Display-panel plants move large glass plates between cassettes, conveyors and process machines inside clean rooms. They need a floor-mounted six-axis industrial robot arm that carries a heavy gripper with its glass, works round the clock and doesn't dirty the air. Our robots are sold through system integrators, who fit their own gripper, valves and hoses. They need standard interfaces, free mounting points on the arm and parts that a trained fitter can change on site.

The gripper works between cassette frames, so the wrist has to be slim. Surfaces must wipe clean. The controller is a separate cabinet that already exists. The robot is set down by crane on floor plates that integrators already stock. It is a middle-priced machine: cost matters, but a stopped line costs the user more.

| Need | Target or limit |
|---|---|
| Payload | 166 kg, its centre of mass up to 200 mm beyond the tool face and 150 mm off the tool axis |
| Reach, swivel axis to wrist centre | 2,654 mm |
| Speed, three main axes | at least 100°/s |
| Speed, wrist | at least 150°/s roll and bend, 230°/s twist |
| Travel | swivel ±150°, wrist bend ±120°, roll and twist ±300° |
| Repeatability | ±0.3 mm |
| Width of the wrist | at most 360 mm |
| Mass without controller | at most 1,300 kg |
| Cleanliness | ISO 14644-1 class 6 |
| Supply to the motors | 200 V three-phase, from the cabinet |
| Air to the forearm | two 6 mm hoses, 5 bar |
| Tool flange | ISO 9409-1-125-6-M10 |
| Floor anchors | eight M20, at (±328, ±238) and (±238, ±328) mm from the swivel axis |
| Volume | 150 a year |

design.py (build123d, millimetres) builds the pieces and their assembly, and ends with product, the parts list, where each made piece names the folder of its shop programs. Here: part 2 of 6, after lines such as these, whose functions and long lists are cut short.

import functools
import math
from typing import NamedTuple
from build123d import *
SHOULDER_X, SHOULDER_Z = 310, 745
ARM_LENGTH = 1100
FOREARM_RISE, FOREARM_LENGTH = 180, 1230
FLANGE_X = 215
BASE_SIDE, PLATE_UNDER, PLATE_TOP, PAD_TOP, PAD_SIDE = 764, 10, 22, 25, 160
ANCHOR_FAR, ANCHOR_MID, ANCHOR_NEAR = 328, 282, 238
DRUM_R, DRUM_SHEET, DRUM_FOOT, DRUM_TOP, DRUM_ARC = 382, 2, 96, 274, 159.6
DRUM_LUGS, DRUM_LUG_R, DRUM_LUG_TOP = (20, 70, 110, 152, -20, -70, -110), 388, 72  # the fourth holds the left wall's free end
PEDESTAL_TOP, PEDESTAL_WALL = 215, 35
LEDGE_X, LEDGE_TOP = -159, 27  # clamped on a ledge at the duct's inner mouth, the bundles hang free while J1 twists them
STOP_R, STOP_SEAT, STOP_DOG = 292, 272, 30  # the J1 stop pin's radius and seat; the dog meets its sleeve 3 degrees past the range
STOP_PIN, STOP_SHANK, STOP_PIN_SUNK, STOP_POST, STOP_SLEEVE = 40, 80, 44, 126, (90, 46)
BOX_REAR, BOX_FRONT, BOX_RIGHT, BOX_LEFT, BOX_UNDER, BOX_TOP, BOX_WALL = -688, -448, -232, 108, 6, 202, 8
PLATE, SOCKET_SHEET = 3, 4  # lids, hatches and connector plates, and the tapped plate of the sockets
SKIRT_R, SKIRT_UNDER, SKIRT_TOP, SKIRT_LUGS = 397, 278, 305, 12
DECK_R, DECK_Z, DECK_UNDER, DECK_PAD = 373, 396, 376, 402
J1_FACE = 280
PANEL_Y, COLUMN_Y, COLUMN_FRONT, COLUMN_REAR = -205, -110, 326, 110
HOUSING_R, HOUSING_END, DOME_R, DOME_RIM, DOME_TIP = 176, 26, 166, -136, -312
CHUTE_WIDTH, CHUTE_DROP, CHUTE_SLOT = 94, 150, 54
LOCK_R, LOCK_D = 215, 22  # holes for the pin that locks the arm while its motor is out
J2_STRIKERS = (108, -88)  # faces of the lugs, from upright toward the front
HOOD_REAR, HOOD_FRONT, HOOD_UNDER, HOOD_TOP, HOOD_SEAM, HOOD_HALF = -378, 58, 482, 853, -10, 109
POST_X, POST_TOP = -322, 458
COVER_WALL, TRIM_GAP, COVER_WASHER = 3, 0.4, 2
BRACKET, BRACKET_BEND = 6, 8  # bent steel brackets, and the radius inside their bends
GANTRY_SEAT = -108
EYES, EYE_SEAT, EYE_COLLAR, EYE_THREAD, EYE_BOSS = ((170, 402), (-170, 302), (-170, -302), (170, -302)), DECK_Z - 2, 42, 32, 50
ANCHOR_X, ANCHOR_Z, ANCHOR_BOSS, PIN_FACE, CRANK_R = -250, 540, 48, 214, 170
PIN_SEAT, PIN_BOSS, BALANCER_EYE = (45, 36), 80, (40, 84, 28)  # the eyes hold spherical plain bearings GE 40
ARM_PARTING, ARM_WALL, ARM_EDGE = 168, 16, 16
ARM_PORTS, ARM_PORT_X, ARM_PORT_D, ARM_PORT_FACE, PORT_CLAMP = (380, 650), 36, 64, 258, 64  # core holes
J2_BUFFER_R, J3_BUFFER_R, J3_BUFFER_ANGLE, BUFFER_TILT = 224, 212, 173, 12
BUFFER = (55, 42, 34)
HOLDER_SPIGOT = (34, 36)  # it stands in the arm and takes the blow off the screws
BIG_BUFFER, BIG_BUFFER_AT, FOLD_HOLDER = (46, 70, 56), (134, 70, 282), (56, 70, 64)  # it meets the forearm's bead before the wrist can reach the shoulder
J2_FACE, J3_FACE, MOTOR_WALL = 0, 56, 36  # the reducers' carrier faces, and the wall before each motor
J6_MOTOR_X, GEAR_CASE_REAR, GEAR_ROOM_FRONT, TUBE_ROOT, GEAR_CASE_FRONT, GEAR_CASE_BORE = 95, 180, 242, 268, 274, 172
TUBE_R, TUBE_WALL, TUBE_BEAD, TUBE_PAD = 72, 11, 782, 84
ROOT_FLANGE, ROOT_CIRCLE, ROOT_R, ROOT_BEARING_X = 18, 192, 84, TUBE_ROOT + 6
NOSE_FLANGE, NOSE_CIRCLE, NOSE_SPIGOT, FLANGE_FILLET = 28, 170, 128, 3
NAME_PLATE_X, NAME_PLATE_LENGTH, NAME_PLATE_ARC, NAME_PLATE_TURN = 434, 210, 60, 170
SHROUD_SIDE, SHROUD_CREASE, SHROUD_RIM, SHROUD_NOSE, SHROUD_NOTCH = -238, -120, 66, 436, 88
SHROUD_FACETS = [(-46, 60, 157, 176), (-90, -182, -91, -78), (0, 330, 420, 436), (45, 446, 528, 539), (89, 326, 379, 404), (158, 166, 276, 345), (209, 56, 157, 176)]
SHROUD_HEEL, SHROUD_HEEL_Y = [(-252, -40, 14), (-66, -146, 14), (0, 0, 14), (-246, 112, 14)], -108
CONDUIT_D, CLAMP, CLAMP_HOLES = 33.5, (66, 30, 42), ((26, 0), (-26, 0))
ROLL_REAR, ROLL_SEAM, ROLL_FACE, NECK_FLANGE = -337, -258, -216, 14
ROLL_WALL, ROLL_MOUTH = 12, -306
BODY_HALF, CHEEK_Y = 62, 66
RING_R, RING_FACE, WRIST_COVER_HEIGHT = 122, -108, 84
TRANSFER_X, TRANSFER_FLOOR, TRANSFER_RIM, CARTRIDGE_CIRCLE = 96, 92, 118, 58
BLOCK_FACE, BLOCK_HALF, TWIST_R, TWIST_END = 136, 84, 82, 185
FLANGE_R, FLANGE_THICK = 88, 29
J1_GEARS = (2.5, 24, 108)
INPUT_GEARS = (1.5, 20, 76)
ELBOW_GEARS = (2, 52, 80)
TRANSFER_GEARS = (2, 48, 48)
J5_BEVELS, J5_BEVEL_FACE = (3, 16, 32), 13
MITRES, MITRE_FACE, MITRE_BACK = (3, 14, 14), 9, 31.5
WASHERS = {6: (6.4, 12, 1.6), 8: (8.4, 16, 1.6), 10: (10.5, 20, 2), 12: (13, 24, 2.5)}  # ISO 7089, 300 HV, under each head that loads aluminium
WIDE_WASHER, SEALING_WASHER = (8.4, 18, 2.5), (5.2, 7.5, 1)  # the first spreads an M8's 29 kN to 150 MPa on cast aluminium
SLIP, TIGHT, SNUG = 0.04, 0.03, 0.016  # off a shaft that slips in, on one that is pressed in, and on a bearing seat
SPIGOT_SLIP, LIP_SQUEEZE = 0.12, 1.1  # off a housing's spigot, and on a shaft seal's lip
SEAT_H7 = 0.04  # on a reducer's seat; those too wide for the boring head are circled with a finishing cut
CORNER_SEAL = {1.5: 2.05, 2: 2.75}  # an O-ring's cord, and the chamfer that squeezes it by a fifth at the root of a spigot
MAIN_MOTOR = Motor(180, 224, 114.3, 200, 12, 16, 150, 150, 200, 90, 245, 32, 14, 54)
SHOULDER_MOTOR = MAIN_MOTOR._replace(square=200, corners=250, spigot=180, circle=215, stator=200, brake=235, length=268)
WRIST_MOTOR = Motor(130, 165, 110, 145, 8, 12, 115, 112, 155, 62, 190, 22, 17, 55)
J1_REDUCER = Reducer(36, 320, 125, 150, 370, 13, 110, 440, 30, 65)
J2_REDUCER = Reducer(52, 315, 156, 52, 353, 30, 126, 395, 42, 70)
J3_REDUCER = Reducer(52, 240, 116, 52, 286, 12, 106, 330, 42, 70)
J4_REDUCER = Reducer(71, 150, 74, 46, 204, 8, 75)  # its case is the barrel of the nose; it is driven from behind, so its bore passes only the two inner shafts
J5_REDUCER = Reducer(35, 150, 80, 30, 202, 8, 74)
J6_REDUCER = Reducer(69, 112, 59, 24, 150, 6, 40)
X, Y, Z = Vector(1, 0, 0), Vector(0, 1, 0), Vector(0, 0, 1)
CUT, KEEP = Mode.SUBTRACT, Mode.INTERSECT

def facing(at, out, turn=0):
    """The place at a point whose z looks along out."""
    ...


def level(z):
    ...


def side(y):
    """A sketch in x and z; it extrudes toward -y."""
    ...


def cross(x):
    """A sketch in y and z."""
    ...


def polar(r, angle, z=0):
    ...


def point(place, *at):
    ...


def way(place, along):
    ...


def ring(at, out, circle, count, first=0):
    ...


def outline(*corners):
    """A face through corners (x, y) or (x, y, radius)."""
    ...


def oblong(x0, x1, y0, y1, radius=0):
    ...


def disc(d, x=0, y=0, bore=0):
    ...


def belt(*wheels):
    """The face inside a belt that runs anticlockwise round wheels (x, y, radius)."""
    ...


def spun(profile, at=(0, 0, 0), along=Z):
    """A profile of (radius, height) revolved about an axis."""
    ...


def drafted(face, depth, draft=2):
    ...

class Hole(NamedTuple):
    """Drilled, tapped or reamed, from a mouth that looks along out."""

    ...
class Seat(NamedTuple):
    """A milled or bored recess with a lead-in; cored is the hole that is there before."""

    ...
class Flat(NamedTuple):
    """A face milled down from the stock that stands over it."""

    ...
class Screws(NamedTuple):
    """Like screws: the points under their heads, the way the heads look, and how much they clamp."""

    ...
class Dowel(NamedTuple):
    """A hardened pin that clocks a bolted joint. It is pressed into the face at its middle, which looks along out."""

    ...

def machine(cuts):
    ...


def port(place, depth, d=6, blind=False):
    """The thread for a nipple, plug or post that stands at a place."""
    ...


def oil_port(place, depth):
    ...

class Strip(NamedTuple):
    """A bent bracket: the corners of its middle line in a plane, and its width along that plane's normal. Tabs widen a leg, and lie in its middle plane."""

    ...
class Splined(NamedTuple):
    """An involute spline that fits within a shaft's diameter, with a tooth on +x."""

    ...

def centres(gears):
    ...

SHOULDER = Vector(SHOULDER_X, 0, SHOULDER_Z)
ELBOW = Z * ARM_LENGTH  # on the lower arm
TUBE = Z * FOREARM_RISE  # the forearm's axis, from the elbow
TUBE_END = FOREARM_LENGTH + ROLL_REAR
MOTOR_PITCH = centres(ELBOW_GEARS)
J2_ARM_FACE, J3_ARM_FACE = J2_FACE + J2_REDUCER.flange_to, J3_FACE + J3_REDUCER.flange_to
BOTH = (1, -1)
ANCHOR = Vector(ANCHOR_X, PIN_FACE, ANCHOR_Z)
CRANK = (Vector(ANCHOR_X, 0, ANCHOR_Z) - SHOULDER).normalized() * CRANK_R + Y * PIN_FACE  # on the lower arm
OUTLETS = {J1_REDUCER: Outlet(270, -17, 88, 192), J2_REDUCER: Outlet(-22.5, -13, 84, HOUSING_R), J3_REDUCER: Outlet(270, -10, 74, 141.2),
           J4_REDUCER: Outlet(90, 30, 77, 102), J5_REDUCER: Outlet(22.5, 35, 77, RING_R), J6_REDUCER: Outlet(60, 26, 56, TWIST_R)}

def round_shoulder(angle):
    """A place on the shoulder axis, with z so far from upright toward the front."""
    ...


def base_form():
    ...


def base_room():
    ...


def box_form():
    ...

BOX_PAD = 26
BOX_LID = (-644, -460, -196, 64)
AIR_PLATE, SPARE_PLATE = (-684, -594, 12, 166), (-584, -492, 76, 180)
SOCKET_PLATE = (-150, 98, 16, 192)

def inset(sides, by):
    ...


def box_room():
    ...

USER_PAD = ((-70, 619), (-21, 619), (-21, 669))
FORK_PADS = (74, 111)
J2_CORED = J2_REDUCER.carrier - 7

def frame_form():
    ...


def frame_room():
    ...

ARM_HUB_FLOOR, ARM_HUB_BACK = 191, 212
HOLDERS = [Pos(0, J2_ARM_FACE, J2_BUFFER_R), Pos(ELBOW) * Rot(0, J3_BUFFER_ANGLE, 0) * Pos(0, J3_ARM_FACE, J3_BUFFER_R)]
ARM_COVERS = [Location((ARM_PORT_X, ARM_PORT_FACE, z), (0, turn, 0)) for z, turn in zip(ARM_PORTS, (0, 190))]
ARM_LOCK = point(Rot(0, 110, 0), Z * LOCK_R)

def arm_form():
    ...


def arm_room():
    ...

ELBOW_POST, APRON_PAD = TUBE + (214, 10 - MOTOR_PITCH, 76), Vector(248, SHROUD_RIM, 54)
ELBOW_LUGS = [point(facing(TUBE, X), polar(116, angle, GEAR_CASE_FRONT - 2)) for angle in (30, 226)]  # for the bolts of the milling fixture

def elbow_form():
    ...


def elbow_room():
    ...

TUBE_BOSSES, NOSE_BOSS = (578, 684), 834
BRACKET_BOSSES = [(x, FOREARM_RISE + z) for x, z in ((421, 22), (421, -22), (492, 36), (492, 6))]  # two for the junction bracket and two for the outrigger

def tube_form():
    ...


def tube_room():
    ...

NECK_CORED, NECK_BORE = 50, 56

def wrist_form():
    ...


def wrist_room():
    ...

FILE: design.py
# ================================================================ formed covers: the outside, or with a wall the room inside
@functools.cache
def dome_form(wall=0, past=0):
    """The shoulder axis is y; past carries the rim on over the tool."""
    slope, half, rim = 0.09, CHUTE_WIDTH / 2 - wall, DOME_RIM + past
    with BuildPart() as dome:
        add(spun([(0, rim), (DOME_R - wall + slope * past, rim), (DOME_R - 8 - wall * 0.96, -226 + wall * 0.5, 70 - wall), (half - 4, DOME_TIP + 2 + wall * 0.5), (0, DOME_TIP + 4 + wall)], along=Y))
        chute = outline((-half, -CHUTE_DROP + wall, 8 - wall), (half, -CHUTE_DROP + wall, 8 - wall), (half, half, half - 1), (-half, half, half - 1))
        prism = drafted(side(DOME_TIP + wall) * chute, DOME_TIP + wall - rim, -2)
        add(prism.fillet(7 - wall, prism.faces().sort_by(Axis.Y)[0].edges()))
    return dome.part


@functools.cache
def hood_form(wall=0, past=0):
    """The right half, its seam on y = 0; it runs on past its open front and underside."""
    corners = [(HOOD_REAR, HOOD_UNDER - 40, 20), (HOOD_FRONT + 40, HOOD_UNDER - 40, 20), (HOOD_FRONT + 40, HOOD_TOP, 20), (-44, HOOD_TOP, 30), (HOOD_REAR, 704, 20)]
    face = outline(*corners)
    if wall:
        face = Face(face.outer_wire().offset_2d(past * math.tan(math.radians(3)) - wall))
    prism = drafted(side(past) * face, HOOD_HALF + past - wall, 3)
    return prism.fillet(11 - wall, prism.faces().sort_by(Axis.Y)[0].edges())


@functools.cache
def shroud_form(wall=0, past=0):
    blend = 6
    levels, sections = (SHROUD_SIDE + wall, SHROUD_CREASE - blend, SHROUD_CREASE, SHROUD_CREASE + blend, SHROUD_RIM + past), []
    for y in levels:
        lines = []
        for angle, *reach in SHROUD_FACETS:
            slopes = (reach[1] - reach[0]) / (SHROUD_CREASE - SHROUD_SIDE), (reach[2] - reach[1]) / (SHROUD_RIM - SHROUD_CREASE)
            near, far = (reach[1] + slope * (y - SHROUD_CREASE) - wall * math.hypot(1, slope) for slope in slopes)
            middle = (near + far) / 2 + (slopes[1] - slopes[0]) * blend / 4
            lines.append((polar(1, angle), near if y < SHROUD_CREASE else far if y > SHROUD_CREASE else middle))
        radii = [lines[-1][1], 16 + wall, *[22 - wall] * 5]
        corners = [(((d0 * n1.Y - d1 * n0.Y) / n0.cross(n1).Z), (d1 * n0.X - d0 * n1.X) / n0.cross(n1).Z, r) for (n0, d0), (n1, d1), r in zip(lines[-1:] + lines, lines, radii)]
        sections.append(side(y) * outline(*corners))
    heel = Face(outline(*SHROUD_HEEL).outer_wire().offset_2d(-wall)) if wall else outline(*SHROUD_HEEL)
    heel = drafted(side(SHROUD_HEEL_Y + wall) * heel, SHROUD_HEEL_Y + wall - levels[-1], -3)
    with BuildPart() as shroud:
        loft(sections[:2], ruled=True)
        fillet(shroud.faces().sort_by(Axis.Y)[0].edges(), 10 - wall)
        loft(sections[1:4])
        loft(sections[3:], ruled=True)
        add(heel.fillet(9 - wall, heel.faces().sort_by(Axis.Y)[0].edges()))
        fillet(shroud.edges().filter_by_position(Axis.Y, SHROUD_HEEL_Y + wall - 0.01, SHROUD_HEEL_Y + wall + 0.01).sort_by(SortBy.LENGTH)[-1], 6 + wall)
    return shroud.part


# ================================================================ where the drives stand, each on its link
def half_tooth(teeth):
    return 180 / teeth


J1_UNIT = facing(Z * PEDESTAL_TOP, Z)
J1_MOTOR = facing((-centres(J1_GEARS), 0, DECK_PAD), -Z, 180)
J1_ROTOR = J1_MOTOR * Rot(0, 0, half_tooth(J1_GEARS[1]))
CENTRE_GEAR = J1_UNIT * Pos(0, 0, J1_REDUCER.length + 3)
J2_UNIT = facing(SHOULDER + Y * J2_FACE, Y, 90)
J2_CASE = facing(Y * J2_FACE, Y)
J2_MOTOR = J2_UNIT * Pos(0, 0, -MOTOR_WALL)
J3_UNIT = facing(Y * J3_FACE, Y, -135)
J3_CASE = facing(ELBOW + Y * J3_FACE, Y)
J3_MOTOR = J3_UNIT * Pos(0, 0, -MOTOR_WALL)
CRANKS = [Rot(0, 0, turn) * Pos(centres(INPUT_GEARS), 0, 0) * Rot(0, 0, half_tooth(INPUT_GEARS[2]) + turn * INPUT_GEARS[1] / INPUT_GEARS[2]) for turn in (0, 120, 240)]
J4_MOTOR = facing(TUBE + (GEAR_CASE_REAR, 0, MOTOR_PITCH), X, 135)
J5_MOTOR = facing(TUBE + (GEAR_CASE_REAR, -MOTOR_PITCH, 0), X, 45)
J6_MOTOR = facing(TUBE + X * J6_MOTOR_X, X, 135)
J4_ROTOR, J5_ROTOR = (facing(motor.position, X, half_tooth(ELBOW_GEARS[1])) for motor in (J4_MOTOR, J5_MOTOR))
SHAFTS = facing(TUBE, X)
AHEAD, ASTERN = facing((0, 0, 0), X), facing((0, 0, 0), -X)  # from the wrist centre
NOSE = Pos(TUBE + X * FOREARM_LENGTH) * AHEAD  # the wrist's own axis, on the forearm
J4_UNIT = facing(X * (ROLL_SEAM + 8), -X)
J5_UNIT = facing(-Y * BODY_HALF, -Y)
J5_WHEEL = facing((0, 0, 0), -Y, half_tooth(J5_BEVELS[2]))
WRIST_COVER = facing(Y * RING_FACE, -Y)
CARTRIDGES = [facing(X * x, Y) for x in (0, TRANSFER_X)]
SECOND_TURN = half_tooth(TRANSFER_GEARS[1]) - half_tooth(MITRES[1])
CROSS_SHAFTS = [place * Rot(0, 0, turn) for place, turn in zip(CARTRIDGES, (half_tooth(MITRES[1]), SECOND_TURN))]
J6_MITRE = facing(X * TRANSFER_X, X, half_tooth(MITRES[1]) - SECOND_TURN)
FLANGE_REAR = FLANGE_X - FLANGE_THICK
J6_UNIT = facing(X * (FLANGE_REAR + 4), -X)
# along the forearm: the two wheels ahead of the elbow and the ends of the three shafts
J5_WHEEL_X, J4_WHEEL_X, GEAR_FACE = GEAR_CASE_REAR + 14, GEAR_CASE_REAR + 41, 14
INNER_TAIL, MIDDLE_TAIL, OUTER_TAIL = 154.5, 176, 212  # the inner shaft floats by 1 between the J6 motor's shaft and the wrist spindle
# back from the wrist centre: the wrist's two splined stubs plug into sleeves on the forearm's shafts
PINION_SEATS, PINION_SPLINE, SPINDLE_SPLINE, MIDDLE_SPLINE, INNER_SPLINE = (58, 183), (225, 246), (262, 279), (301, 319), (279.5, 299)
BIG_SPLINE, SMALL_SPLINE = Splined(30), Splined(15)
MAIN_DOWEL, WRIST_DOWEL = (10, 30), (6, 16)
CARRIER_DOWELS = {unit: Dowel(polar(r, angle), -Z, *(MAIN_DOWEL if unit.flange else WRIST_DOWEL))
                  for unit, r, angle in ((J1_REDUCER, 125, 0), (J2_REDUCER, 135, 180), (J3_REDUCER, 72, 180), (J4_REDUCER, 56, 15), (J5_REDUCER, 62, 0), (J6_REDUCER, 49, 0))}
CASE_DOWELS = {unit: Dowel(polar((unit.case + unit.flange) / 4, 0, unit.flange_to), Z, *MAIN_DOWEL) for unit in (J1_REDUCER, J2_REDUCER, J3_REDUCER)}
NECK_DOWEL = Dowel(polar(66, 0, ROLL_FACE), Z, *WRIST_DOWEL)
ROOT_DOWEL = Dowel(TUBE + (GEAR_CASE_FRONT, 0, -ROOT_CIRCLE / 2), -X, 8, 20)
NOSE_DOWEL = Dowel(polar(NOSE_CIRCLE / 2, 180, ROLL_REAR + ROLL_WALL / 2), Z, 8, 32)  # it clocks the tube, the roll housing and the J4 reducer's case
TWIST_DOWEL = Dowel(polar(78, 150, BLOCK_FACE), -Z, *WRIST_DOWEL)


def carrier_ways(unit, place):
    """What the link under a main reducer's carrier has for its dowel and its old grease."""
    outlet = OUTLETS[unit]
    return [CARRIER_DOWELS[unit].slot(place), *outlet.plugged(outlet.mouth, place), outlet.passage(Z, -outlet.z, place)]


def plug_window(unit, place):
    """The hole in a wrist housing over the plug in its reducer's case."""
    outlet = OUTLETS[unit]
    return port(outlet.at(outlet.mouth, place), outlet.mouth - unit.case / 2 + 1, 12)._replace(kind="drilled")


def clamp_holes(places, depth):
    """For the bolts of the milling fixture, whose heads lie below the face that is cut there"""
    return [Hole(point(place, 0, 0, z), way(place, Z), d, deep, blind=z > 0) for place in places for z, d, deep in ((3, 14, 14), (-11, 9, depth - 11))]


def zero_seat(at, out):
    """Each axis has two, one on either link. A gauge's pins enter both when the arm stands upright and all else is straight"""
    return Hole(Vector(at), out, 6, 8, "reamed", True)


# ================================================================ brackets, clamps and small fittings
def clamp_at(at, out, along):
    return Plane(at, Vector(along).cross(out), out).location


def bore_of(clamp, tier, x=0):
    return point(clamp, x, 0, CLAMP[2] * (tier + 0.5))


GANTRY_TOP, GANTRY_LEG, CONDUIT_PLATE_Y, MID = 844, 36, 345, BRACKET / 2
JUNCTION_X, JUNCTION_LEFT, JUNCTION_UNDER, JUNCTION_TOP, JUNCTION_ENTRY = 392, 276, 128, 350, 286
SERVICE_PLATE, SERVICE_SHEET = (146, JUNCTION_LEFT - 2, JUNCTION_UNDER, 200), 2
SERVICE_WINDOW = (163, 257, 136, 190)  # behind the service plate
BACK_SHEET, BACK_SEAM = 2, 300  # the sheets that shut the shroud's left side part just over the harnesses
OUTRIGGER_KNEE, OUTRIGGER_WAY, OUTRIGGER_UNDER, OUTRIGGER_WIDTH, OUTRIGGER_ROOT = Vector(520, 258), polar(1, 160), 171, 60, 14
OUTRIGGER_CLAMP, OUTRIGGER_SLOPE = (296, 126), 40  # the clamp's place along the arm and its height, and how steeply the conduits rise through it
OUTRIGGER_PLANE = Plane(OUTRIGGER_KNEE, OUTRIGGER_WAY, OUTRIGGER_WAY.cross(Z))
OUTRIGGER_ARM = OUTRIGGER_PLANE * outline((OUTRIGGER_ROOT, OUTRIGGER_UNDER), (138, 126, 8), (124, 96, 10), (178, 72, 12), (220, 94, 20), (282, 90, 12), (331, 148, 10), (308, 162, 10),
                                          (262, 132, 20), (178, 132, 30), (OUTRIGGER_ROOT, OUTRIGGER_UNDER + OUTRIGGER_WIDTH))
DRUM_CLIP = Strip(side(11), [(DRUM_LUG_R + 16, DRUM_LUG_TOP + 1), (DRUM_R + 1.1, DRUM_LUG_TOP + 1), (DRUM_R + 1.1, 120)], 22, 2)
HOOD_SHELF = Strip(cross(POST_X - 34), [(-117, HOOD_UNDER - 1), (-117, POST_TOP + 1.5), (97, POST_TOP + 1.5), (97, HOOD_UNDER - 1)], 94, PLATE)
HOOD_BRACKET = Strip(side(HOOD_SEAM + 26), [(-310, POST_TOP + PLATE + MID), (HOOD_REAR + 7.5, POST_TOP + PLATE + MID), (HOOD_REAR + 7.5, 524)], 52)
GANTRY = Strip(cross(-15), [(GANTRY_SEAT - MID, 752), (GANTRY_SEAT - MID, GANTRY_TOP - MID), (GANTRY_LEG + MID, GANTRY_TOP - MID), (GANTRY_LEG + MID, 655)], 81)
CONDUIT_FOOT = Strip(cross(140), [(200, DECK_PAD + MID), (CONDUIT_PLATE_Y + BRACKET + MID, DECK_PAD + MID), (CONDUIT_PLATE_Y + BRACKET + MID, 452)], 116)
JUNCTION_FOOT, JUNCTION_WIDTH = TUBE_PAD + BACK_SHEET, 2 * (FOREARM_RISE - JUNCTION_UNDER)
JUNCTION_HEAD = cross(JUNCTION_X + MID) * oblong(JUNCTION_FOOT + 30, JUNCTION_LEFT, JUNCTION_UNDER + JUNCTION_WIDTH, JUNCTION_TOP)
JUNCTION_BRACKET = Strip(level(JUNCTION_UNDER), [(SHROUD_NOSE, JUNCTION_FOOT + MID), (JUNCTION_X + MID, JUNCTION_FOOT + MID), (JUNCTION_X + MID, JUNCTION_LEFT)], JUNCTION_WIDTH, tabs=(JUNCTION_HEAD,))
OUTRIGGER = Strip(level(OUTRIGGER_UNDER), [(476, TUBE_PAD + MID), (OUTRIGGER_KNEE.X, TUBE_PAD + MID), OUTRIGGER_KNEE, OUTRIGGER_KNEE + OUTRIGGER_WAY * OUTRIGGER_ROOT], OUTRIGGER_WIDTH, tabs=(OUTRIGGER_ARM,))
# The apron arches over the forearm, and shuts the shroud's left front; the harnesses lie between its two ears, and its tail follows the rim down to the elbow
APRON_REAR, APRON_RIM, APRON_CROWN, APRON_UNDER, APRON_TOP = 305, SHROUD_RIM + BACK_SHEET / 2, TUBE_PAD + BACK_SHEET / 2, -SHROUD_FACETS[1][3], JUNCTION_ENTRY - 16
APRON_ARCH = [(y, FOREARM_RISE + z) for y, z in ((APRON_RIM, -60), (APRON_CROWN, -42), (APRON_CROWN, 42), (APRON_RIM, 60))]
APRON_EARS = tuple(side(APRON_RIM) * oblong(x0, x1, APRON_TOP, BACK_SEAM - TRIM_GAP) for x0, x1 in ((APRON_REAR, APRON_REAR + 7), (JUNCTION_X - 4, SHROUD_NOSE)))
APRON_TAIL = side(APRON_RIM) * outline((334, APRON_UNDER), (APRON_REAR, APRON_UNDER), (APRON_REAR, 108), (296, 108, 2), (296, 94, 2), (250, 94, 10), (130, -98, 10), (98, -122, 6), (112, -137, 6))
SHROUD_APRON = Strip(cross(APRON_REAR), [(APRON_RIM, APRON_UNDER), *APRON_ARCH, (APRON_RIM, APRON_TOP)], SHROUD_NOSE - APRON_REAR, BACK_SHEET, (*APRON_EARS, APRON_TAIL))
STAY_PLANE, MOTOR_FLAT = Plane(Vector(-1, 0, 1).normalized() * -15, (1, 0, 1), (-1, 0, 1)), MAIN_MOTOR.square / 2 - 2
SHROUD_STAY = Strip(STAY_PLANE, [(MOTOR_FLAT + MID, -66), (MOTOR_FLAT + MID, SHROUD_SIDE + COVER_WALL + MID), (30, SHROUD_SIDE + COVER_WALL + MID)], 85)
ROOF = SHROUD_FACETS[4]
ROOF_PITCH = math.degrees(math.atan2(ROOF[3] - ROOF[2], SHROUD_RIM - SHROUD_CREASE))
ROOF_OUT, ROOF_DOWN = (way(Rot(ROOF_PITCH, 0, 0), v) for v in (Z, -Y))
CLEAT_CORNER = Vector(0, -MID, (MID * ROOF_OUT.Y - MID - COVER_WALL) / ROOF_OUT.Z)
SHROUD_CLEAT = Strip(cross(-15), [(-MID, -44), tuple(CLEAT_CORNER)[1:], tuple(CLEAT_CORNER + ROOF_DOWN * 38)[1:]], 30)
CLEATS = [Rot(0, 90 - ROOF[0], 0) * Pos(x, SHROUD_RIM, ROOF[3]) for x in (-150, 20)]

BOX_CLAMP = clamp_at((BOX_FRONT - 46, 0, BOX_PAD), Z, X)
GANTRY_CLAMP, LEDGE_CLAMP = clamp_at((18, GANTRY_LEG, 675), -Y, -Z), clamp_at((LEDGE_X, 0, LEDGE_TOP), Z, X)
J1_CLAMPS = {"box": BOX_CLAMP, "gantry": GANTRY_CLAMP, "ledge": LEDGE_CLAMP}
FRAME_CLAMPS = [clamp_at((212, CONDUIT_PLATE_Y, 484), -Y, X), clamp_at((338, CONDUIT_PLATE_Y, 604), -Y, Z)]
# On the upper cover a ramp tilts the clamp outward, so that the conduits' slack stands off along the elbow axis
RAMP_WIDTH, RAMP_FOOT, RAMP_KNEE, RAMP_CLAMP, RAMP_WAY = 72, 42, Vector(PLATE + MID, PORT_CLAMP - 24), 82, polar(1, 35 - 90)
CONDUIT_RAMP = Strip(cross(-RAMP_WIDTH / 2), [RAMP_KNEE + Y * RAMP_FOOT, RAMP_KNEE, RAMP_KNEE + RAMP_WAY * (RAMP_CLAMP + CLAMP[1] / 2)], RAMP_WIDTH)
RAMP_PLACE = ARM_COVERS[1] * cross(0).location
COVER_SEATS = [clamp_at(point(place, 0, PLATE, PORT_CLAMP), Y, way(place, Z)) for place in ARM_COVERS]
ARM_CLAMPS = [COVER_SEATS[0], RAMP_PLACE * clamp_at(RAMP_KNEE + RAMP_WAY * RAMP_CLAMP + Z.cross(RAMP_WAY) * MID, Z.cross(RAMP_WAY), RAMP_WAY)]
FORE_CLAMPS = [clamp_at(point(OUTRIGGER_PLANE.location, *OUTRIGGER_CLAMP, MID), OUTRIGGER_PLANE.z_dir, way(OUTRIGGER_PLANE.location, polar(1, 180 - OUTRIGGER_SLOPE))),
               clamp_at((JUNCTION_X, 140, JUNCTION_ENTRY), -X, -Y)]
DRUM_WALLS = [Location(), Rot(0, 0, -DRUM_ARC - 0.2)]
DRUM_CLIPS = [Rot(0, 0, angle) for angle in DRUM_LUGS]
STRIKER = (30, 80, 38)
STRIKERS = [round_shoulder(angle) * Pos(0, 0, 220) * Rot(0, turn, 0) for angle, turn in zip(J2_STRIKERS, (180, 0))]
HOLDER_HALF = 18
HOLDER_FLANKS = [Plane((hand * HOLDER_HALF, -BUFFER[2] / 2, 0), Y, way(Rot(0, hand * BUFFER_TILT, 0), X * hand)).location for hand in BOTH]
BUFFERS = [HOLDERS[0] * HOLDER_FLANKS[0], HOLDERS[0] * HOLDER_FLANKS[1], HOLDERS[1] * HOLDER_FLANKS[0]]
BIG_HOLDER = Pos(BIG_BUFFER_AT)
BIG_BUFFER_PLACE = BIG_HOLDER * facing(-Y * 48, X)
BOARD_SIZE, BOARD_STANDOFF, CELL_X, CELL_Y = (96, 60, 1.6), 10, 13, 10
BOARD = facing((46, PANEL_Y + 70 - BOARD_STANDOFF, 508), -Y)
BOARD_HOLES = [(hx * (BOARD_SIZE[0] / 2 - 5), hy * (BOARD_SIZE[1] / 2 - 5)) for hx in BOTH for hy in BOTH]
# heavy-duty bulkhead housings of the sizes 24 B, 10 B and 10 B: the length between their screws, which stand 32 apart across
SOCKETS = {name: (length, facing((BOX_REAR - SOCKET_SHEET, y, 104), -X, 90)) for name, length, y in (("Main socket", 130, -26), ("Shoulder socket", 83, 44), ("Signal socket", 83, -96))}
BOX_UNIONS = [facing((x, BOX_RIGHT - PLATE, z), -Y) for z in (88, 116, 60) for x in (-654, -624)]
SERVICE_FACE = JUNCTION_X + BRACKET + SERVICE_SHEET
FORE_UNIONS = [facing((SERVICE_FACE, y, z), X) for z in (177, 148) for y in (180, 210, 240)]
SPARE_UNIONS = (3, 4, 5, 6, 9, 10, 11, 12)  # of the six on either plate, the first two are piped
FRAME_POSTS = [facing((x, y, DECK_Z), Z) for x, y in ((-186, -160), (-12, 150))]
ENTRY_CAP, ENTRY_BORE = Vector(68, -164, 746), 20  # it shuts a spare cable entry in the junction box's roof
FORE_POSTS = [facing(ELBOW_POST, Z)]
# Grease nipples of the J1 to J4 reducers. The fast gears in elbow and wrist run in oil, ISO VG 150, filled half way by one plug of a pair and drained by the other
FRAME_PORT = facing((70, 110, DECK_Z), Z)
ARM_GREASE = [facing(at + (50, ARM_HUB_BACK, 50), Y) for at in (Vector(), ELBOW)]
ELBOW_PORTS = [SHAFTS * facing(polar(105, angle, 222), polar(1, angle)) for angle in (11.25, 227)]
ROLL_PORT = facing(polar(108, 0, ROLL_REAR + 6), X)
TRANSFER_COVER, GASKET, GASKET_SQUEEZED = 6, 1, 0.8
TRANSFER_FACE = TRANSFER_RIM + GASKET_SQUEEZED + TRANSFER_COVER
BEND_PORTS = [facing((TRANSFER_X / 2, TRANSFER_FACE, z), Y) for z in (36, -36)]
BODY_PORTS = [facing((0, -17, 60 * hand), Z * hand) for hand in BOTH]
TWIST_PORT = facing(polar(BLOCK_HALF, 90, BLOCK_FACE + 6), Y)  # plugged flush between services: the neck comes close at the ends of J5


# ================================================================ screws, each set on its link
def spots(place, pairs, z=0):
    return [point(place, x, y, z) for x, y in pairs]


def circle_on(place, z, circle, count, first=0):
    return [point(place, polar(circle / 2, first + 360 * k / count, z)) for k in range(count)]


def corners(sides, edge=7):
    x0, x1, y0, y1 = inset(sides, edge)
    return [(x, y) for x in (x0, x1) for y in (y0, y1)]

def quarters(*pairs):
    return [(hx * x, hy * y) for x, y in pairs for hx in BOTH for hy in BOTH]


def motor_bolts(motor, places, length, first=45):
    return Screws(motor.bolt, length, [s for place in places for s in circle_on(place, -motor.flange, motor.circle, 4, first)], -way(places[0], Z), motor.flange)


def clamp_screws(clamps, length=90, under=0):
    return Screws(6, length, [s for clamp in clamps for s in spots(clamp, CLAMP_HOLES, 2 * CLAMP[2])], way(clamps[0], Z), 2 * CLAMP[2] + under)


def backed_clamp_screws(clamps):
    """They come from behind the bracket, where there is room to draw them, and pull a tapped plate on to the clamps."""
    return Screws(6, 100, [s for clamp in clamps for s in spots(clamp, CLAMP_HOLES, -BRACKET)], -way(clamps[0], Z), BRACKET + 2 * CLAMP[2])


def repeated(screws, places):
    return [screws.on(place.inverse()) for place in places]


def main_case_bolts(unit, sizes, count):
    return Screws(12, 50, circle_on(unit, sizes.flange_from, sizes.flange - 22, count, 180 / count), -Y, sizes.flange_to - sizes.flange_from)


BUTTON = "ISO7380"
J1_CARRIER_BOLTS = Screws(16, 60, circle_on(J1_UNIT, -PEDESTAL_WALL, 250, 12, 15), -Z, PEDESTAL_WALL)
J1_CASE_BOLTS = Screws(12, 55, circle_on(J1_UNIT, J1_REDUCER.flange_from, 410, 16, 11.25), -Z, J1_REDUCER.flange_to - J1_REDUCER.flange_from)
CENTRE_GEAR_SCREWS = Screws(8, 25, circle_on(CENTRE_GEAR, 15, 131, 6), Z, 12)
J1_MOTOR_BOLTS, J2_MOTOR_BOLTS, J3_MOTOR_BOLTS = motor_bolts(MAIN_MOTOR, [J1_MOTOR], 30), motor_bolts(SHOULDER_MOTOR, [J2_MOTOR], 35), motor_bolts(MAIN_MOTOR, [J3_MOTOR], 35)
WRIST_MOTOR_BOLTS = motor_bolts(WRIST_MOTOR, [J4_MOTOR, J5_MOTOR, J6_MOTOR], 25, 0)
J2_CARRIER_BOLTS = Screws(16, 40, circle_on(J2_UNIT, -19, 240, 16, 11.25), -Y, 19)
J3_CARRIER_BOLTS = Screws(12, 45, [s for first in (-27, -9, 9, 27) for s in circle_on(J3_UNIT, -23.5, 196, 4, first)], -Y, 23.5, washer=WASHERS[12])  # in fours, between the motor's bolts
J2_CASE_BOLTS, J3_CASE_BOLTS = main_case_bolts(J2_CASE, J2_REDUCER, 24), main_case_bolts(J3_CASE, J3_REDUCER, 16)
GEAR_BOLT_SEAT = 143
J2_GEAR_BOLT, J3_GEAR_BOLT = (Screws(8, 100, [point(motor, 0, 0, GEAR_BOLT_SEAT)], Y, 85) for motor in (J2_MOTOR, J3_MOTOR))
FLOOR_COVER_SCREWS = Screws(5, 10, ring(Z * (PLATE_UNDER - DRUM_SHEET), Z, 376, 6, 30), -Z, DRUM_SHEET, BUTTON)
DRUM_BOLT = Screws(8, 16, [polar(DRUM_R, 2, 254)], polar(1, 2), DRUM_SHEET)
STOP_GROOVE = (STOP_SHANK / 2 - 3, STOP_SHANK / 2 + 0.5, -STOP_PIN_SUNK / 2 - 5.5, -STOP_PIN_SUNK / 2 + 5.5)
STOP_SCREW = Screws(10, 30, [polar(STOP_GROOVE[0] + 30, 60, STOP_SEAT - STOP_PIN_SUNK / 2) - X * STOP_R], polar(1, 60), 4.5)  # its tip bears in the stop pin's groove
PIN_END = BALANCER_EYE[2] + 5
PIN_SCREW = Screws(8, 80, [Z * PIN_END], Z, PIN_END + PIN_SEAT[1]).over(WASHERS[8])  # through each pin of the balancer, so that it can't creep out of its seat
CLIP_SCREW = Screws(6, 12, [(DRUM_LUG_R + 7, 0, DRUM_LUG_TOP + 2)], Z, 2)
BOX_BOLTS = Screws(8, 25, [(BOX_FRONT - BOX_WALL, y, z) for y in (-72, 72) for z in (44, 108)], -X, BOX_WALL)
LID_SCREWS = Screws(5, 10, [(x, y, BOX_TOP + PLATE) for x in inset(BOX_LID, 8)[:2] for y in (-188, -66, 56)], Z, PLATE)
SIDE_PLATE_SCREWS = [Screws(5, 10, [(x, BOX_RIGHT - PLATE, z) for x, z in corners(plate)], -Y, PLATE) for plate in (AIR_PLATE, SPARE_PLATE)]
SOCKET_PLATE_SCREWS = Screws(5, 12, [(BOX_REAR - SOCKET_SHEET, y, z) for y, z in corners(SOCKET_PLATE, 8)], -X, SOCKET_SHEET)
SOCKET_SCREWS = Screws(4, 8, [s for length, place in SOCKETS.values() for s in spots(place, quarters((length / 2, 16)), 4)], -X, 4)
EARTH_POINT, LOCK_WASHER = Vector(BOX_FRONT - BOX_WALL, -120, 110), 0.7
EARTH_SCREW = Screws(6, 10, [EARTH_POINT - X * (LOCK_WASHER + 1)], -X, LOCK_WASHER + 1)
EARTH_BOLTS = Screws(8, 12, [(BOX_FRONT + 44, -108, z) for z in (36, 112)], -Y, 0)  # for the lugs of the site's earth leads
BOND_SCREW = Screws(6, 8, [(BOX_FRONT, -206, 28)], X, 0)  # for the earth lead of the user's equipment
HATCH_SCREWS = Screws(6, 12, [(x, PANEL_Y - 4 - PLATE, z) for x, z in ((-104, 556), (10, 556), (126, 556), (-104, 418), (-20, 418), (126, 418))], -Y, PLATE)
PAD_SCREWS = Screws(6, 8, [(x, PANEL_Y - 3, z) for x, z in USER_PAD], -Y, 0, BUTTON).over(WASHERS[6])  # they blank the threads for the user's equipment
RATING_PLATE = (10, 106, 602, 658)
RATING_SCREWS = Screws(3, 6, [(x, PANEL_Y - 1, z) for x, z in corners(RATING_PLATE, 5)], -Y, 1, BUTTON)
BOARD_SCREWS = Screws(3, 6, spots(BOARD, BOARD_HOLES, BOARD_SIZE[2]), -Y, BOARD_SIZE[2])
SHELF_SCREWS = Screws(8, 16, [(POST_X, y, POST_TOP + PLATE) for y in (-90, 70)], Z, PLATE)
DECK_SCREWS = Screws(10, 12, [polar(354, -141, DECK_Z)], Z, 0)  # it blanks a thread for the user's cable clamp
HOOD_BRACKET_SCREWS = Screws(6, 10, [(-326, HOOD_SEAM + 14 * hand, POST_TOP) for hand in BOTH], -Z, PLATE)
HOOD_REAR_SCREWS = Screws(6, 12, [(HOOD_REAR - 1, HOOD_SEAM + 14 * hand, 508) for hand in BOTH], -X, 5.5)
HOOD_TOP_SCREWS = Screws(6, 16, [(42, HOOD_SEAM + y, HOOD_TOP + 1) for y in (14, -14)], Z, HOOD_TOP + 1 - GANTRY_TOP)
GANTRY_BOLTS = Screws(10, 20, [(54, GANTRY_SEAT - BRACKET, z) for z in (770, 810)], -Y, BRACKET)
FOOT_BOLTS = Screws(8, 16, [(x, 226, DECK_PAD + BRACKET) for x in (158, 208)], Z, BRACKET)
CONDUIT_PLATE_SCREWS = Screws(6, 12, [(x, CONDUIT_PLATE_Y + 2 * BRACKET, 436) for x in (158, 238)], Y, BRACKET)
DOME_SCREW = Screws(5, 12, [(0, DOME_RIM - 11, DOME_R - 0.5)], Z, 4.2, BUTTON)
DOME_SCREWS = repeated(DOME_SCREW, [round_shoulder(angle) for angle in (-24, -52, 152)])
STRIKER_BOLTS = Screws(10, 45, [(STRIKER[0], y, 0) for y in (-4, 15)], X, STRIKER[0])
HOLDER_SCREWS = Screws(8, 80, [(0, -BUFFER[2], z) for z in (-9, 9)], -Y, BUFFER[2] + HOLDER_SPIGOT[1])
BUFFER_SCREW = Screws(6, 25, [Z * 16], Z, 16)
BIG_HOLDER_SCREWS = Screws(10, 75, [(-26, 11 - FOLD_HOLDER[1], z) for z in (-20, 20)], -Y, FOLD_HOLDER[1] - 11)
ARM_COVER_SCREWS = Screws(6, 12, [(x, PLATE, z) for x, z in corners((-54, 54, -54, 44), 12)], Y, PLATE)
BOX_CLAMP_SCREWS, GANTRY_CLAMP_SCREWS, FRAME_CLAMP_SCREWS = clamp_screws([BOX_CLAMP], 100), backed_clamp_screws([GANTRY_CLAMP]), backed_clamp_screws(FRAME_CLAMPS)
LEDGE_CLAMP_SCREWS = backed_clamp_screws([LEDGE_CLAMP])
ARM_CLAMP_SCREWS, RAMP_CLAMP_SCREWS, FORE_CLAMP_SCREWS = clamp_screws(ARM_CLAMPS[:1], 100, PLATE), clamp_screws(ARM_CLAMPS[1:]), [clamp_screws([clamp]) for clamp in FORE_CLAMPS]
RAMP_SCREWS = Screws(6, 20, spots(COVER_SEATS[1], CLAMP_HOLES, BRACKET), Y, BRACKET + PLATE)
RETAINER = 12
RETAINER_SCREWS = Screws(5, 25, circle_on(SHAFTS, TUBE_ROOT - RETAINER, 88, 4, 45), -X, RETAINER)
TUBE_BOLTS = Screws(8, 40, circle_on(SHAFTS, GEAR_CASE_FRONT + ROOT_FLANGE, ROOT_CIRCLE, 16, 11.25), X, ROOT_FLANGE).over(WIDE_WASHER)
NOSE_BOLTS = Screws(8, 55, circle_on(SHAFTS, TUBE_END - NOSE_FLANGE, NOSE_CIRCLE, 16, 11.25), -X, NOSE_FLANGE + ROLL_WALL).over(WIDE_WASHER)
NAME_SCREWS = [Screws(4, 6, [point(SHAFTS, polar(TUBE_R + 1.1, angle, NAME_PLATE_X + x)) for x in (10, NAME_PLATE_LENGTH - 10)], way(SHAFTS, polar(1, angle)), 1.1, BUTTON)
               for angle in (NAME_PLATE_TURN - 23, NAME_PLATE_TURN + 23)]
JUNCTION_BOLTS = Screws(8, 20, [(x, JUNCTION_FOOT + BRACKET, z) for x, z in BRACKET_BOSSES[:2]], Y, BRACKET + BACK_SHEET)
OUTRIGGER_BOLTS = Screws(8, 20, [(x, TUBE_PAD + BRACKET, z) for x, z in BRACKET_BOSSES[2:]], Y, BRACKET)
JUNCTION_SCREWS = Screws(6, 12, [(JUNCTION_X + BRACKET, y, JUNCTION_TOP - 9) for y in (138, JUNCTION_LEFT - 9)], X, 0)  # they blank two threads for the user's valves
SERVICE_SCREWS = Screws(5, 8, [(SERVICE_FACE, y, z) for y, z in corners(SERVICE_PLATE, 8)], X, SERVICE_SHEET, BUTTON)
STAY_SCREWS = Screws(8, 16, [point(J3_MOTOR, 0, MOTOR_FLAT + BRACKET, z) for z in (-100, -130)], way(J3_MOTOR, Y), BRACKET)  # in the motor's eyebolt holes
SHROUD_SCREWS = Screws(6, 12, [(0, SHROUD_SIDE - 1.7, z) for z in (60, 89)], -Y, COVER_WALL + 1.7, BUTTON)
BACK_SCREWS = Screws(5, 12, [(108, SHROUD_RIM + BACK_SHEET, z) for z in (158, 204)], Y, BACK_SHEET, BUTTON)
APRON_SCREW = BACK_SCREWS._replace(seats=[APRON_PAD + Y * BACK_SHEET])
CLEAT_SCREW = Screws(5, 8, [(0, BACK_SHEET, -28)], Y, BACK_SHEET, BUTTON)
ROOF_SCREW = Screws(5, 8, [ROOF_DOWN * 26], ROOF_OUT, COVER_WALL, BUTTON)
ROLL_BOLTS = Screws(10, 40, circle_on(AHEAD, ROLL_FACE - 11, 94, 12), X, 23, washer=WASHERS[10])
NECK_BOLTS = Screws(10, 30, circle_on(AHEAD, ROLL_FACE + NECK_FLANGE, 124, 12, 15), X, NECK_FLANGE)
J5_CARRIER_BOLTS = Screws(8, 100, circle_on(J5_UNIT, J5_REDUCER.length, 128, 12, 15), -Y, J5_REDUCER.length)
RING_BOLTS = Screws(8, 50, circle_on(WRIST_COVER, 29, 222, 16, 11.25), -Y, 29).over(WASHERS[8])
J5_CASE_BOLTS = Screws(8, 45, circle_on(WRIST_COVER, 55, 183, 12), -Y, 27).over(WASHERS[8])
CARTRIDGE_SCREWS = Screws(5, 30, circle_on(Location(), TRANSFER_FLOOR - 9, CARTRIDGE_CIRCLE, 4, 45), Z, 21).over(SEALING_WASHER)
J6_CASE_SCREWS = Screws(6, 20, circle_on(AHEAD, BLOCK_FACE + 8, 137, 12, 15), -X, 6).over(WASHERS[6])
CORNER_BOLTS = Screws(8, 35, [(BLOCK_FACE + 12, hy * y, hz * z) for hy in BOTH for hz in BOTH for y, z in ((74, 61), (61, 74))], X, 12).over(WASHERS[8])
FLANGE_BOLTS = Screws(8, 30, circle_on(AHEAD, FLANGE_X - 10, 98, 12, 15), X, 15)


def tapped_for(screws, places, through=0):
    return [hole for copy in repeated(screws, places) for hole in copy.tapped(through)]


# ================================================================ castings as machined
PAD_FACE = outline((212, 392, 11), (206, 330, 11), (276, 276), (330, 206, 11), (392, 212, 11), (392, 392, 11))
J1_ZERO, J2_ZERO, J3_ZERO = 165, way(Rot(0, -60, 0), Z), way(Rot(0, 60, 0), Z)  # where the zero seats lie
BASE_CLAMP_HOLES = quarters((180, 366), (366, 180))
BASE_CUTS = [
    *[Flat(Rot(0, 0, 90 * k) * oblong(176, 400, 176, 400, 21), -Z) for k in range(4)],
    *[Flat(level(PAD_TOP) * Rot(0, 0, 90 * k) * PAD_FACE, Z) for k in range(4)],
    Flat(level(PEDESTAL_TOP + 6) * disc(384, bore=80), Z),
    Seat(Z * (PEDESTAL_TOP + 6), Z, J1_REDUCER.carrier + SEAT_H7, 6, 1, 94),
    Seat(Z * PEDESTAL_TOP, Z, 100, PEDESTAL_WALL + 4, 1, 94),
    *J1_CARRIER_BOLTS.clear(4), *carrier_ways(J1_REDUCER, J1_UNIT),
    *LEDGE_CLAMP_SCREWS._replace(grip=BRACKET).clear(LEDGE_TOP - BRACKET - PLATE_UNDER),
    Flat(level(STOP_SEAT) * disc(STOP_POST + 4, -STOP_R), Z),
    Seat(Vector(-STOP_R, 0, STOP_SEAT), Z, STOP_SHANK, STOP_PIN_SUNK, 1, STOP_SHANK - 12), *STOP_SCREW.tapped(23),
    zero_seat(polar(DRUM_R - DRUM_SHEET, J1_ZERO, DRUM_TOP - 16), polar(1, J1_ZERO)),
    *[Hole(Vector(x, y, PAD_TOP), Z, 22, 26) for x, y in quarters((ANCHOR_FAR, ANCHOR_NEAR), (ANCHOR_NEAR, ANCHOR_FAR))],  # M20 floor bolts
    *[Hole(Vector(x, y, PAD_TOP), Z, 20, 26, "tapped") for x, y in quarters((ANCHOR_FAR, ANCHOR_FAR))],  # jacking screws
    *[Hole(Vector(x, y, PAD_TOP), Z, 30, 26) for x, y in quarters((ANCHOR_FAR, ANCHOR_MID))],  # locating sleeves
    *[Hole(Vector(x, y, PAD_TOP), Z, 12, 26, "tapped") for x, y in quarters((274, 304), (296, 266))],
    *[Hole(Vector(x, y, PAD_TOP), Z, 9, 29) for x, y in BASE_CLAMP_HOLES],
    *[Hole(Vector(x, y, PLATE_UNDER), -Z, 6.6, PLATE_TOP - PLATE_UNDER + 1) for x, y in quarters((75, 373), (373, 75))[:6]],
    *FLOOR_COVER_SCREWS.tapped(), *BOX_BOLTS.tapped(), *EARTH_BOLTS.tapped(), *tapped_for(DRUM_BOLT, DRUM_WALLS, 22), *tapped_for(CLIP_SCREW, DRUM_CLIPS),
]


def make_base():
    with BuildPart() as base:
        add(base_form())
        add(base_room(), mode=CUT)
        machine(BASE_CUTS)
    return base.part


BOX_CUTS = [
    Flat(level(BOX_TOP) * oblong(*inset((BOX_REAR, BOX_FRONT, BOX_RIGHT, BOX_LEFT), -12), 21), Z),
    Flat(side(BOX_RIGHT) * oblong(*inset((BOX_REAR, BOX_FRONT, BOX_UNDER, BOX_TOP), -12), 21), -Y),
    *[Flat(cross(x) * oblong(*inset((BOX_RIGHT, BOX_LEFT, BOX_UNDER, BOX_TOP), -12), 21), out) for x, out in ((BOX_REAR, -X), (BOX_FRONT, X))],
    *BOX_BOLTS._replace(seats=[Vector(s) + X * BOX_WALL for s in BOX_BOLTS.seats], out=X).clear(),
    *[Hole(Vector(s.X, s.Y, BOX_UNDER), -Z, 6, BOX_PAD - BOX_UNDER + 1, "tapped") for s in BOX_CLAMP_SCREWS.seats],
    Hole(EARTH_POINT + X * BOX_WALL, X, 6, BOX_WALL + 1, "tapped"),
    *[hole for screws in (LID_SCREWS, SOCKET_PLATE_SCREWS, BOND_SCREW, *SIDE_PLATE_SCREWS) for hole in screws.tapped(BOX_WALL)],
]


def make_connector_box():
    with BuildPart() as box:
        add(box_form())
        add(box_room(), mode=CUT)
        machine(BOX_CUTS)
    return box.part


SKIRT_HOLES = [polar(SKIRT_R + 1, hand * angle, SKIRT_UNDER + 30) for hand in BOTH for angle in (30, 60, 90, 120)]
EYE_SEATS = [Seat(Vector(x, y, DECK_Z), Z, EYE_COLLAR, DECK_Z - EYE_SEAT) for x, y in EYES]


def pin_seat(at, floor=0):
    return [Flat(side(PIN_FACE) * disc(PIN_BOSS + 4, at.X, at.Z), Y), Seat(at, Y, *PIN_SEAT, 1), *tapped_for(PIN_SCREW, [facing(at, Y)], floor)]


FRAME_CUTS = [
    *EYE_SEATS, *[Hole(Vector(x, y, EYE_SEAT), Z, 20, EYE_THREAD, "tapped", True) for x, y in EYES], *pin_seat(ANCHOR, ANCHOR_BOSS - PIN_SEAT[1]),
    Flat(level(J1_FACE) * disc(468, bore=356), -Z),
    Seat(Z * J1_FACE, -Z, J1_REDUCER.case + SEAT_H7, 46, 1, 364),
    Flat(level(DECK_PAD) * oblong(*inset((-centres(J1_GEARS), -centres(J1_GEARS), 0, 0), -93), 21), Z),
    Flat(level(DECK_PAD) * oblong(122, 244, 188, 270, 21), Z),
    Flat(level(POST_TOP) * oblong(POST_X - 40, POST_X + 40, -126, 106, 21), Z),
    Seat(J1_MOTOR.position, Z, MAIN_MOTOR.spigot, 9, 1, 76),
    Seat(Z * DECK_PAD, Z, 120, 12, 0, 106),
    Flat(side(J2_FACE - MOTOR_WALL) * disc(266, SHOULDER_X, SHOULDER_Z, 50), -Y),
    Flat(side(J2_FACE) * disc(J2_CORED, SHOULDER_X, SHOULDER_Z, 50), Y),
    Seat(J2_MOTOR.position, -Y, SHOULDER_MOTOR.spigot + SEAT_H7, 9, 1, 60),
    Seat(SHOULDER + Y * 9, Y, J2_REDUCER.carrier + SEAT_H7, 9, 1, J2_CORED),
    *J2_CARRIER_BOLTS.clear(17), *carrier_ways(J2_REDUCER, J2_UNIT), CASE_DOWELS[J1_REDUCER].slot(J1_UNIT),
    zero_seat(polar(SKIRT_R, J1_ZERO, SKIRT_UNDER + 11), polar(1, J1_ZERO)), zero_seat(SHOULDER + J2_ZERO * HOUSING_R, J2_ZERO),
    *[Hole(point(round_shoulder(angle + 10 * hand), 0, -14, LOCK_R), -Y, LOCK_D, J2_ARM_FACE + 9) for angle, hand in zip(J2_STRIKERS, BOTH)],
    *[Hole(at, Z, 6.6, 31) for at in SKIRT_HOLES],
    *[Hole(polar(DECK_R + 9, hand * angle, z), polar(1, hand * angle), 16, 14, "tapped", True) for angle in FORK_PADS for hand in BOTH for z in (340, 380)],  # for the fork pockets that it travels on
    *PAD_SCREWS.tapped(), Hole(ENTRY_CAP, Z, ENTRY_BORE, 26),
    *[port(facing(at, -Y), 7, 3, True) for at in spots(BOARD, BOARD_HOLES, -BOARD_STANDOFF)],
    *[port(place, 12, blind=True) for place in FRAME_POSTS], port(FRAME_PORT, 21),
    *[hole for screws in (J1_CASE_BOLTS, J1_MOTOR_BOLTS, J2_MOTOR_BOLTS, RATING_SCREWS, SHELF_SCREWS, DECK_SCREWS, FOOT_BOLTS, *DOME_SCREWS) for hole in screws.tapped()],
    *HATCH_SCREWS.tapped(16), *GANTRY_BOLTS.tapped(22), *tapped_for(STRIKER_BOLTS, STRIKERS),
]


def make_swivel_frame():
    with BuildPart() as frame:
        add(frame_form())
        add(frame_room(), mode=CUT)
        machine(FRAME_CUTS)
    return frame.part


SPARE_STOPS = (-27, -13.5, 13.5, 27)  # seats and threads for the stops that narrow the range of J2
ARM_UNITS = ((J2_REDUCER, J2_CASE), (J3_REDUCER, J3_CASE))
# the milling fixture's bolts pass the hubs' floors; their holes are plugged, and serve to vent and sample the grease
HUB_PORTS = [facing(at, Y) for hub in (Vector(), ELBOW) for at in ring(hub + Y * ARM_HUB_BACK, Y, 170, 3, 15)]
ARM_CLAMPING = [port(place, ARM_HUB_BACK - ARM_HUB_FLOOR, 10)._replace(fine=1) for place in HUB_PORTS]
ARM_CUTS = [
    *ARM_CLAMPING, *pin_seat(CRANK),
    Flat(side(J2_ARM_FACE) * disc(520, bore=J2_REDUCER.case - 18), -Y),
    Flat(side(J3_ARM_FACE) * belt((0, ARM_LENGTH, 174), (-64, 864, 22), (54, 864, 22)), -Y, 6),
    Flat(side(BIG_BUFFER_AT[1]) * oblong(64, 148, 242, 328, 11), -Y),
    *[Seat(point(place, Z * unit.flange_to), -Y, unit.case + SEAT_H7, unit.case_to - unit.flange_to + 2, 1, unit.case - 6) for unit, place in ARM_UNITS],
    *[CASE_DOWELS[unit].slot(place) for unit, place in ARM_UNITS],
    *[Seat(place.position, -Y, *HOLDER_SPIGOT, 0.5) for place in HOLDERS],
    zero_seat(Y * (J2_ARM_FACE + 42) + J2_ZERO * 200, J2_ZERO), zero_seat(ELBOW + Y * ARM_PARTING + J3_ZERO * 168, J3_ZERO),
    *[Flat(place * (side(0) * oblong(-62, 62, -62, 92, 21)), Y) for place in ARM_COVERS],
    Seat(ARM_LOCK + Y * J2_ARM_FACE, -Y, LOCK_D, 40),
    *[Seat(point(Rot(0, angle, 0), 0, J2_ARM_FACE, J2_BUFFER_R), -Y, 25, 26) for angle in SPARE_STOPS],
    *[Hole(point(Rot(0, angle + 3.5 * hand, 0), 0, J2_ARM_FACE, r), -Y, 6, 10, "tapped", True) for angle in SPARE_STOPS for hand in BOTH for r in (J2_BUFFER_R - 16, J2_BUFFER_R + 16)],
    *[port(place, 25) for place in ARM_GREASE],
    *J2_CASE_BOLTS.tapped(), *J3_CASE_BOLTS.tapped(), *ARM_CLAMP_SCREWS.tapped(), *RAMP_SCREWS.tapped(),
    *tapped_for(ARM_COVER_SCREWS, ARM_COVERS), *tapped_for(HOLDER_SCREWS, HOLDERS), *tapped_for(BIG_HOLDER_SCREWS, [BIG_HOLDER]),
]


def make_lower_arm():
    with BuildPart() as arm:
        add(arm_form())
        add(arm_room(), mode=CUT)
        machine(ARM_CUTS)
    return arm.part


ELBOW_CLAMPING = [*[Hole(Vector(x, y, z), -Y, 9, SHROUD_RIM + 1 - y) for x, y, z in ((-131, 17, 0), (0, 17, -131), (-93, 17, 93), (168, 36, 28))],
                  *[Hole(at, X, 9, 15) for at in ELBOW_LUGS]]
ELBOW_CUTS = [
    *ELBOW_CLAMPING,
    Seat(Y * SHROUD_RIM, Y, J3_REDUCER.carrier + SEAT_H7, SHROUD_RIM - J3_FACE, 1, 60),
    Flat(side(J3_FACE - MOTOR_WALL) * disc(MAIN_MOTOR.corners + 6, bore=50), -Y),
    Seat(J3_MOTOR.position, -Y, MAIN_MOTOR.spigot, 9, 1, 60),
    *J3_CARRIER_BOLTS.clear(15), *carrier_ways(J3_REDUCER, J3_UNIT),
    zero_seat(J3_ZERO * J3_BUFFER_R + Y * (J3_ARM_FACE - 8), Y), ROOT_DOWEL.slot(Location()),
    Flat(cross(GEAR_CASE_FRONT) * disc(220, 0, FOREARM_RISE, 130), X),
    Seat(TUBE + X * GEAR_CASE_FRONT, X, GEAR_CASE_BORE, GEAR_CASE_FRONT - GEAR_ROOM_FRONT - 2, CORNER_SEAL[2], GEAR_CASE_BORE - 6),
    Seat(TUBE + X * J5_WHEEL_X, X, 55 + SLIP, 13, 0.5, 48),
    Flat(cross(J6_MOTOR_X) * oblong(-82, 84, FOREARM_RISE - 66, FOREARM_RISE + 72, 32), -X),
    *[Flat(facing(m.position, X) * oblong(*inset((0, 0, 0, 0), -WRIST_MOTOR.square / 2 - 1), 20), -X) for m in (J4_MOTOR, J5_MOTOR)],
    *[Seat(m.position, -X, WRIST_MOTOR.spigot, 13, 1, 104) for m in (J4_MOTOR, J5_MOTOR)],
    Seat(J6_MOTOR.position, -X, WRIST_MOTOR.spigot, 10, 1, 48),
    *[oil_port(place, 20) for place in ELBOW_PORTS], *[port(place, 12, blind=True) for place in FORE_POSTS],
    *[hole for screws in (J3_MOTOR_BOLTS, WRIST_MOTOR_BOLTS, TUBE_BOLTS, BACK_SCREWS, APRON_SCREW) for hole in screws.tapped()],
]


def make_elbow_housing():
    with BuildPart() as housing:
        add(elbow_form())
        add(elbow_room(), mode=CUT)
        machine(ELBOW_CUTS)
    return housing.part


TUBE_CUTS = [
    Flat(cross(TUBE_ROOT) * disc(186, 0, FOREARM_RISE, 56), -X),
    Flat(cross(GEAR_CASE_FRONT) * disc(220, 0, FOREARM_RISE, GEAR_CASE_BORE - SPIGOT_SLIP), -X, GEAR_CASE_FRONT - TUBE_ROOT),
    Seat(TUBE + X * TUBE_ROOT, -X, 72 + SNUG, ROOT_BEARING_X + 12 - TUBE_ROOT, CORNER_SEAL[1.5], 62),
    Flat(cross(TUBE_END) * disc(216, 0, FOREARM_RISE, 114), X),
    Seat(TUBE + X * TUBE_END, X, NOSE_SPIGOT, 8, CORNER_SEAL[1.5], 122),
    *TUBE_BOLTS.clear_from_joint(ROOT_FLANGE), *NOSE_BOLTS.clear_from_joint(NOSE_FLANGE),
    ROOT_DOWEL.seat(), NOSE_DOWEL.beyond(ROLL_WALL, -1).socket(NOSE),
    *[Hole(TUBE + (x, 0, TUBE_R + 14), Z, d, 14, "tapped", True) for x, d in zip((*TUBE_BOSSES, NOSE_BOSS), (10, 10, 6))],  # for the user's equipment
    *[hole for screws in (RETAINER_SCREWS, JUNCTION_BOLTS, OUTRIGGER_BOLTS, *NAME_SCREWS) for hole in screws.tapped()],
]
# the flanges are faced under their washers: the radius and x at which each face's fillet ends
FLANGE_BACKS = [(ROOT_R, GEAR_CASE_FRONT + ROOT_FLANGE + FLANGE_FILLET), (TUBE_R, TUBE_END - NOSE_FLANGE - FLANGE_FILLET)]


def make_forearm_tube():
    with BuildPart() as tube:
        add(tube_form())
        add(tube_room(), mode=CUT)
        for r, x in FLANGE_BACKS:
            revolve(level(FOREARM_RISE) * oblong(x - FLANGE_FILLET, x + FLANGE_FILLET, r, 120, FLANGE_FILLET), Axis(TUBE, X), mode=CUT)
        machine(TUBE_CUTS)
    return tube.part


NECK_BOLT_FACE = Flat(cross(ROLL_FACE + NECK_FLANGE) * disc(160, bore=107), X, 5)

WRIST_CUTS = [
    Flat(cross(ROLL_FACE) * disc(160, bore=50), -X),
    Seat(X * ROLL_FACE, -X, 62 + SNUG, -ROLL_FACE - PINION_SEATS[1], CORNER_SEAL[1.5], NECK_CORED),
    Seat(X * -PINION_SEATS[1], -X, NECK_BORE, PINION_SEATS[1] - 77, 0, NECK_CORED),
    Seat(X * -77, -X, 55 + SLIP, 22, 0, NECK_CORED),
    NECK_BOLT_FACE, NECK_DOWEL.slot(AHEAD), CARRIER_DOWELS[J5_REDUCER].slot(J5_UNIT), zero_seat((0, BODY_HALF - 8, -38), -Z),
    Flat(side(-BODY_HALF) * disc(172, bore=88), -Y),
    Seat(-Y * BODY_HALF, -Y, 104, 10, 0.5, 98),
    Flat(side(BODY_HALF) * disc(84), Y),
    Seat(Y * BODY_HALF, Y, 48, 31, 1, 42),
    *[port(place, 9) for place in BODY_PORTS],
    *NECK_BOLTS._replace(seats=[s - X * NECK_FLANGE for s in NECK_BOLTS.seats], out=-X).clear(),
    *J5_CARRIER_BOLTS.tapped(), *tapped_for(CARTRIDGE_SCREWS, CARTRIDGES[:1]),
]


def make_wrist_body():
    with BuildPart() as body:
        add(wrist_form())
        add(wrist_room(), mode=CUT)
        machine(WRIST_CUTS)
    return body.part


CHEEK_SEAL, CHEEK_SEAL_Y, TWIST_SPIGOT = (75, 90, 8), 70, 120
CHEEK_BEARING_Y, CHEEK_FLOAT = TRANSFER_FLOOR - 13, 0.25  # the cheek bearing finds the reducer's axis in a wide seat, and is bonded there
BEND_CLAMPING = clamp_holes([WRIST_COVER * Pos(polar(111, angle)) for angle in (90, 157.5, 202.5, 270)], 43)
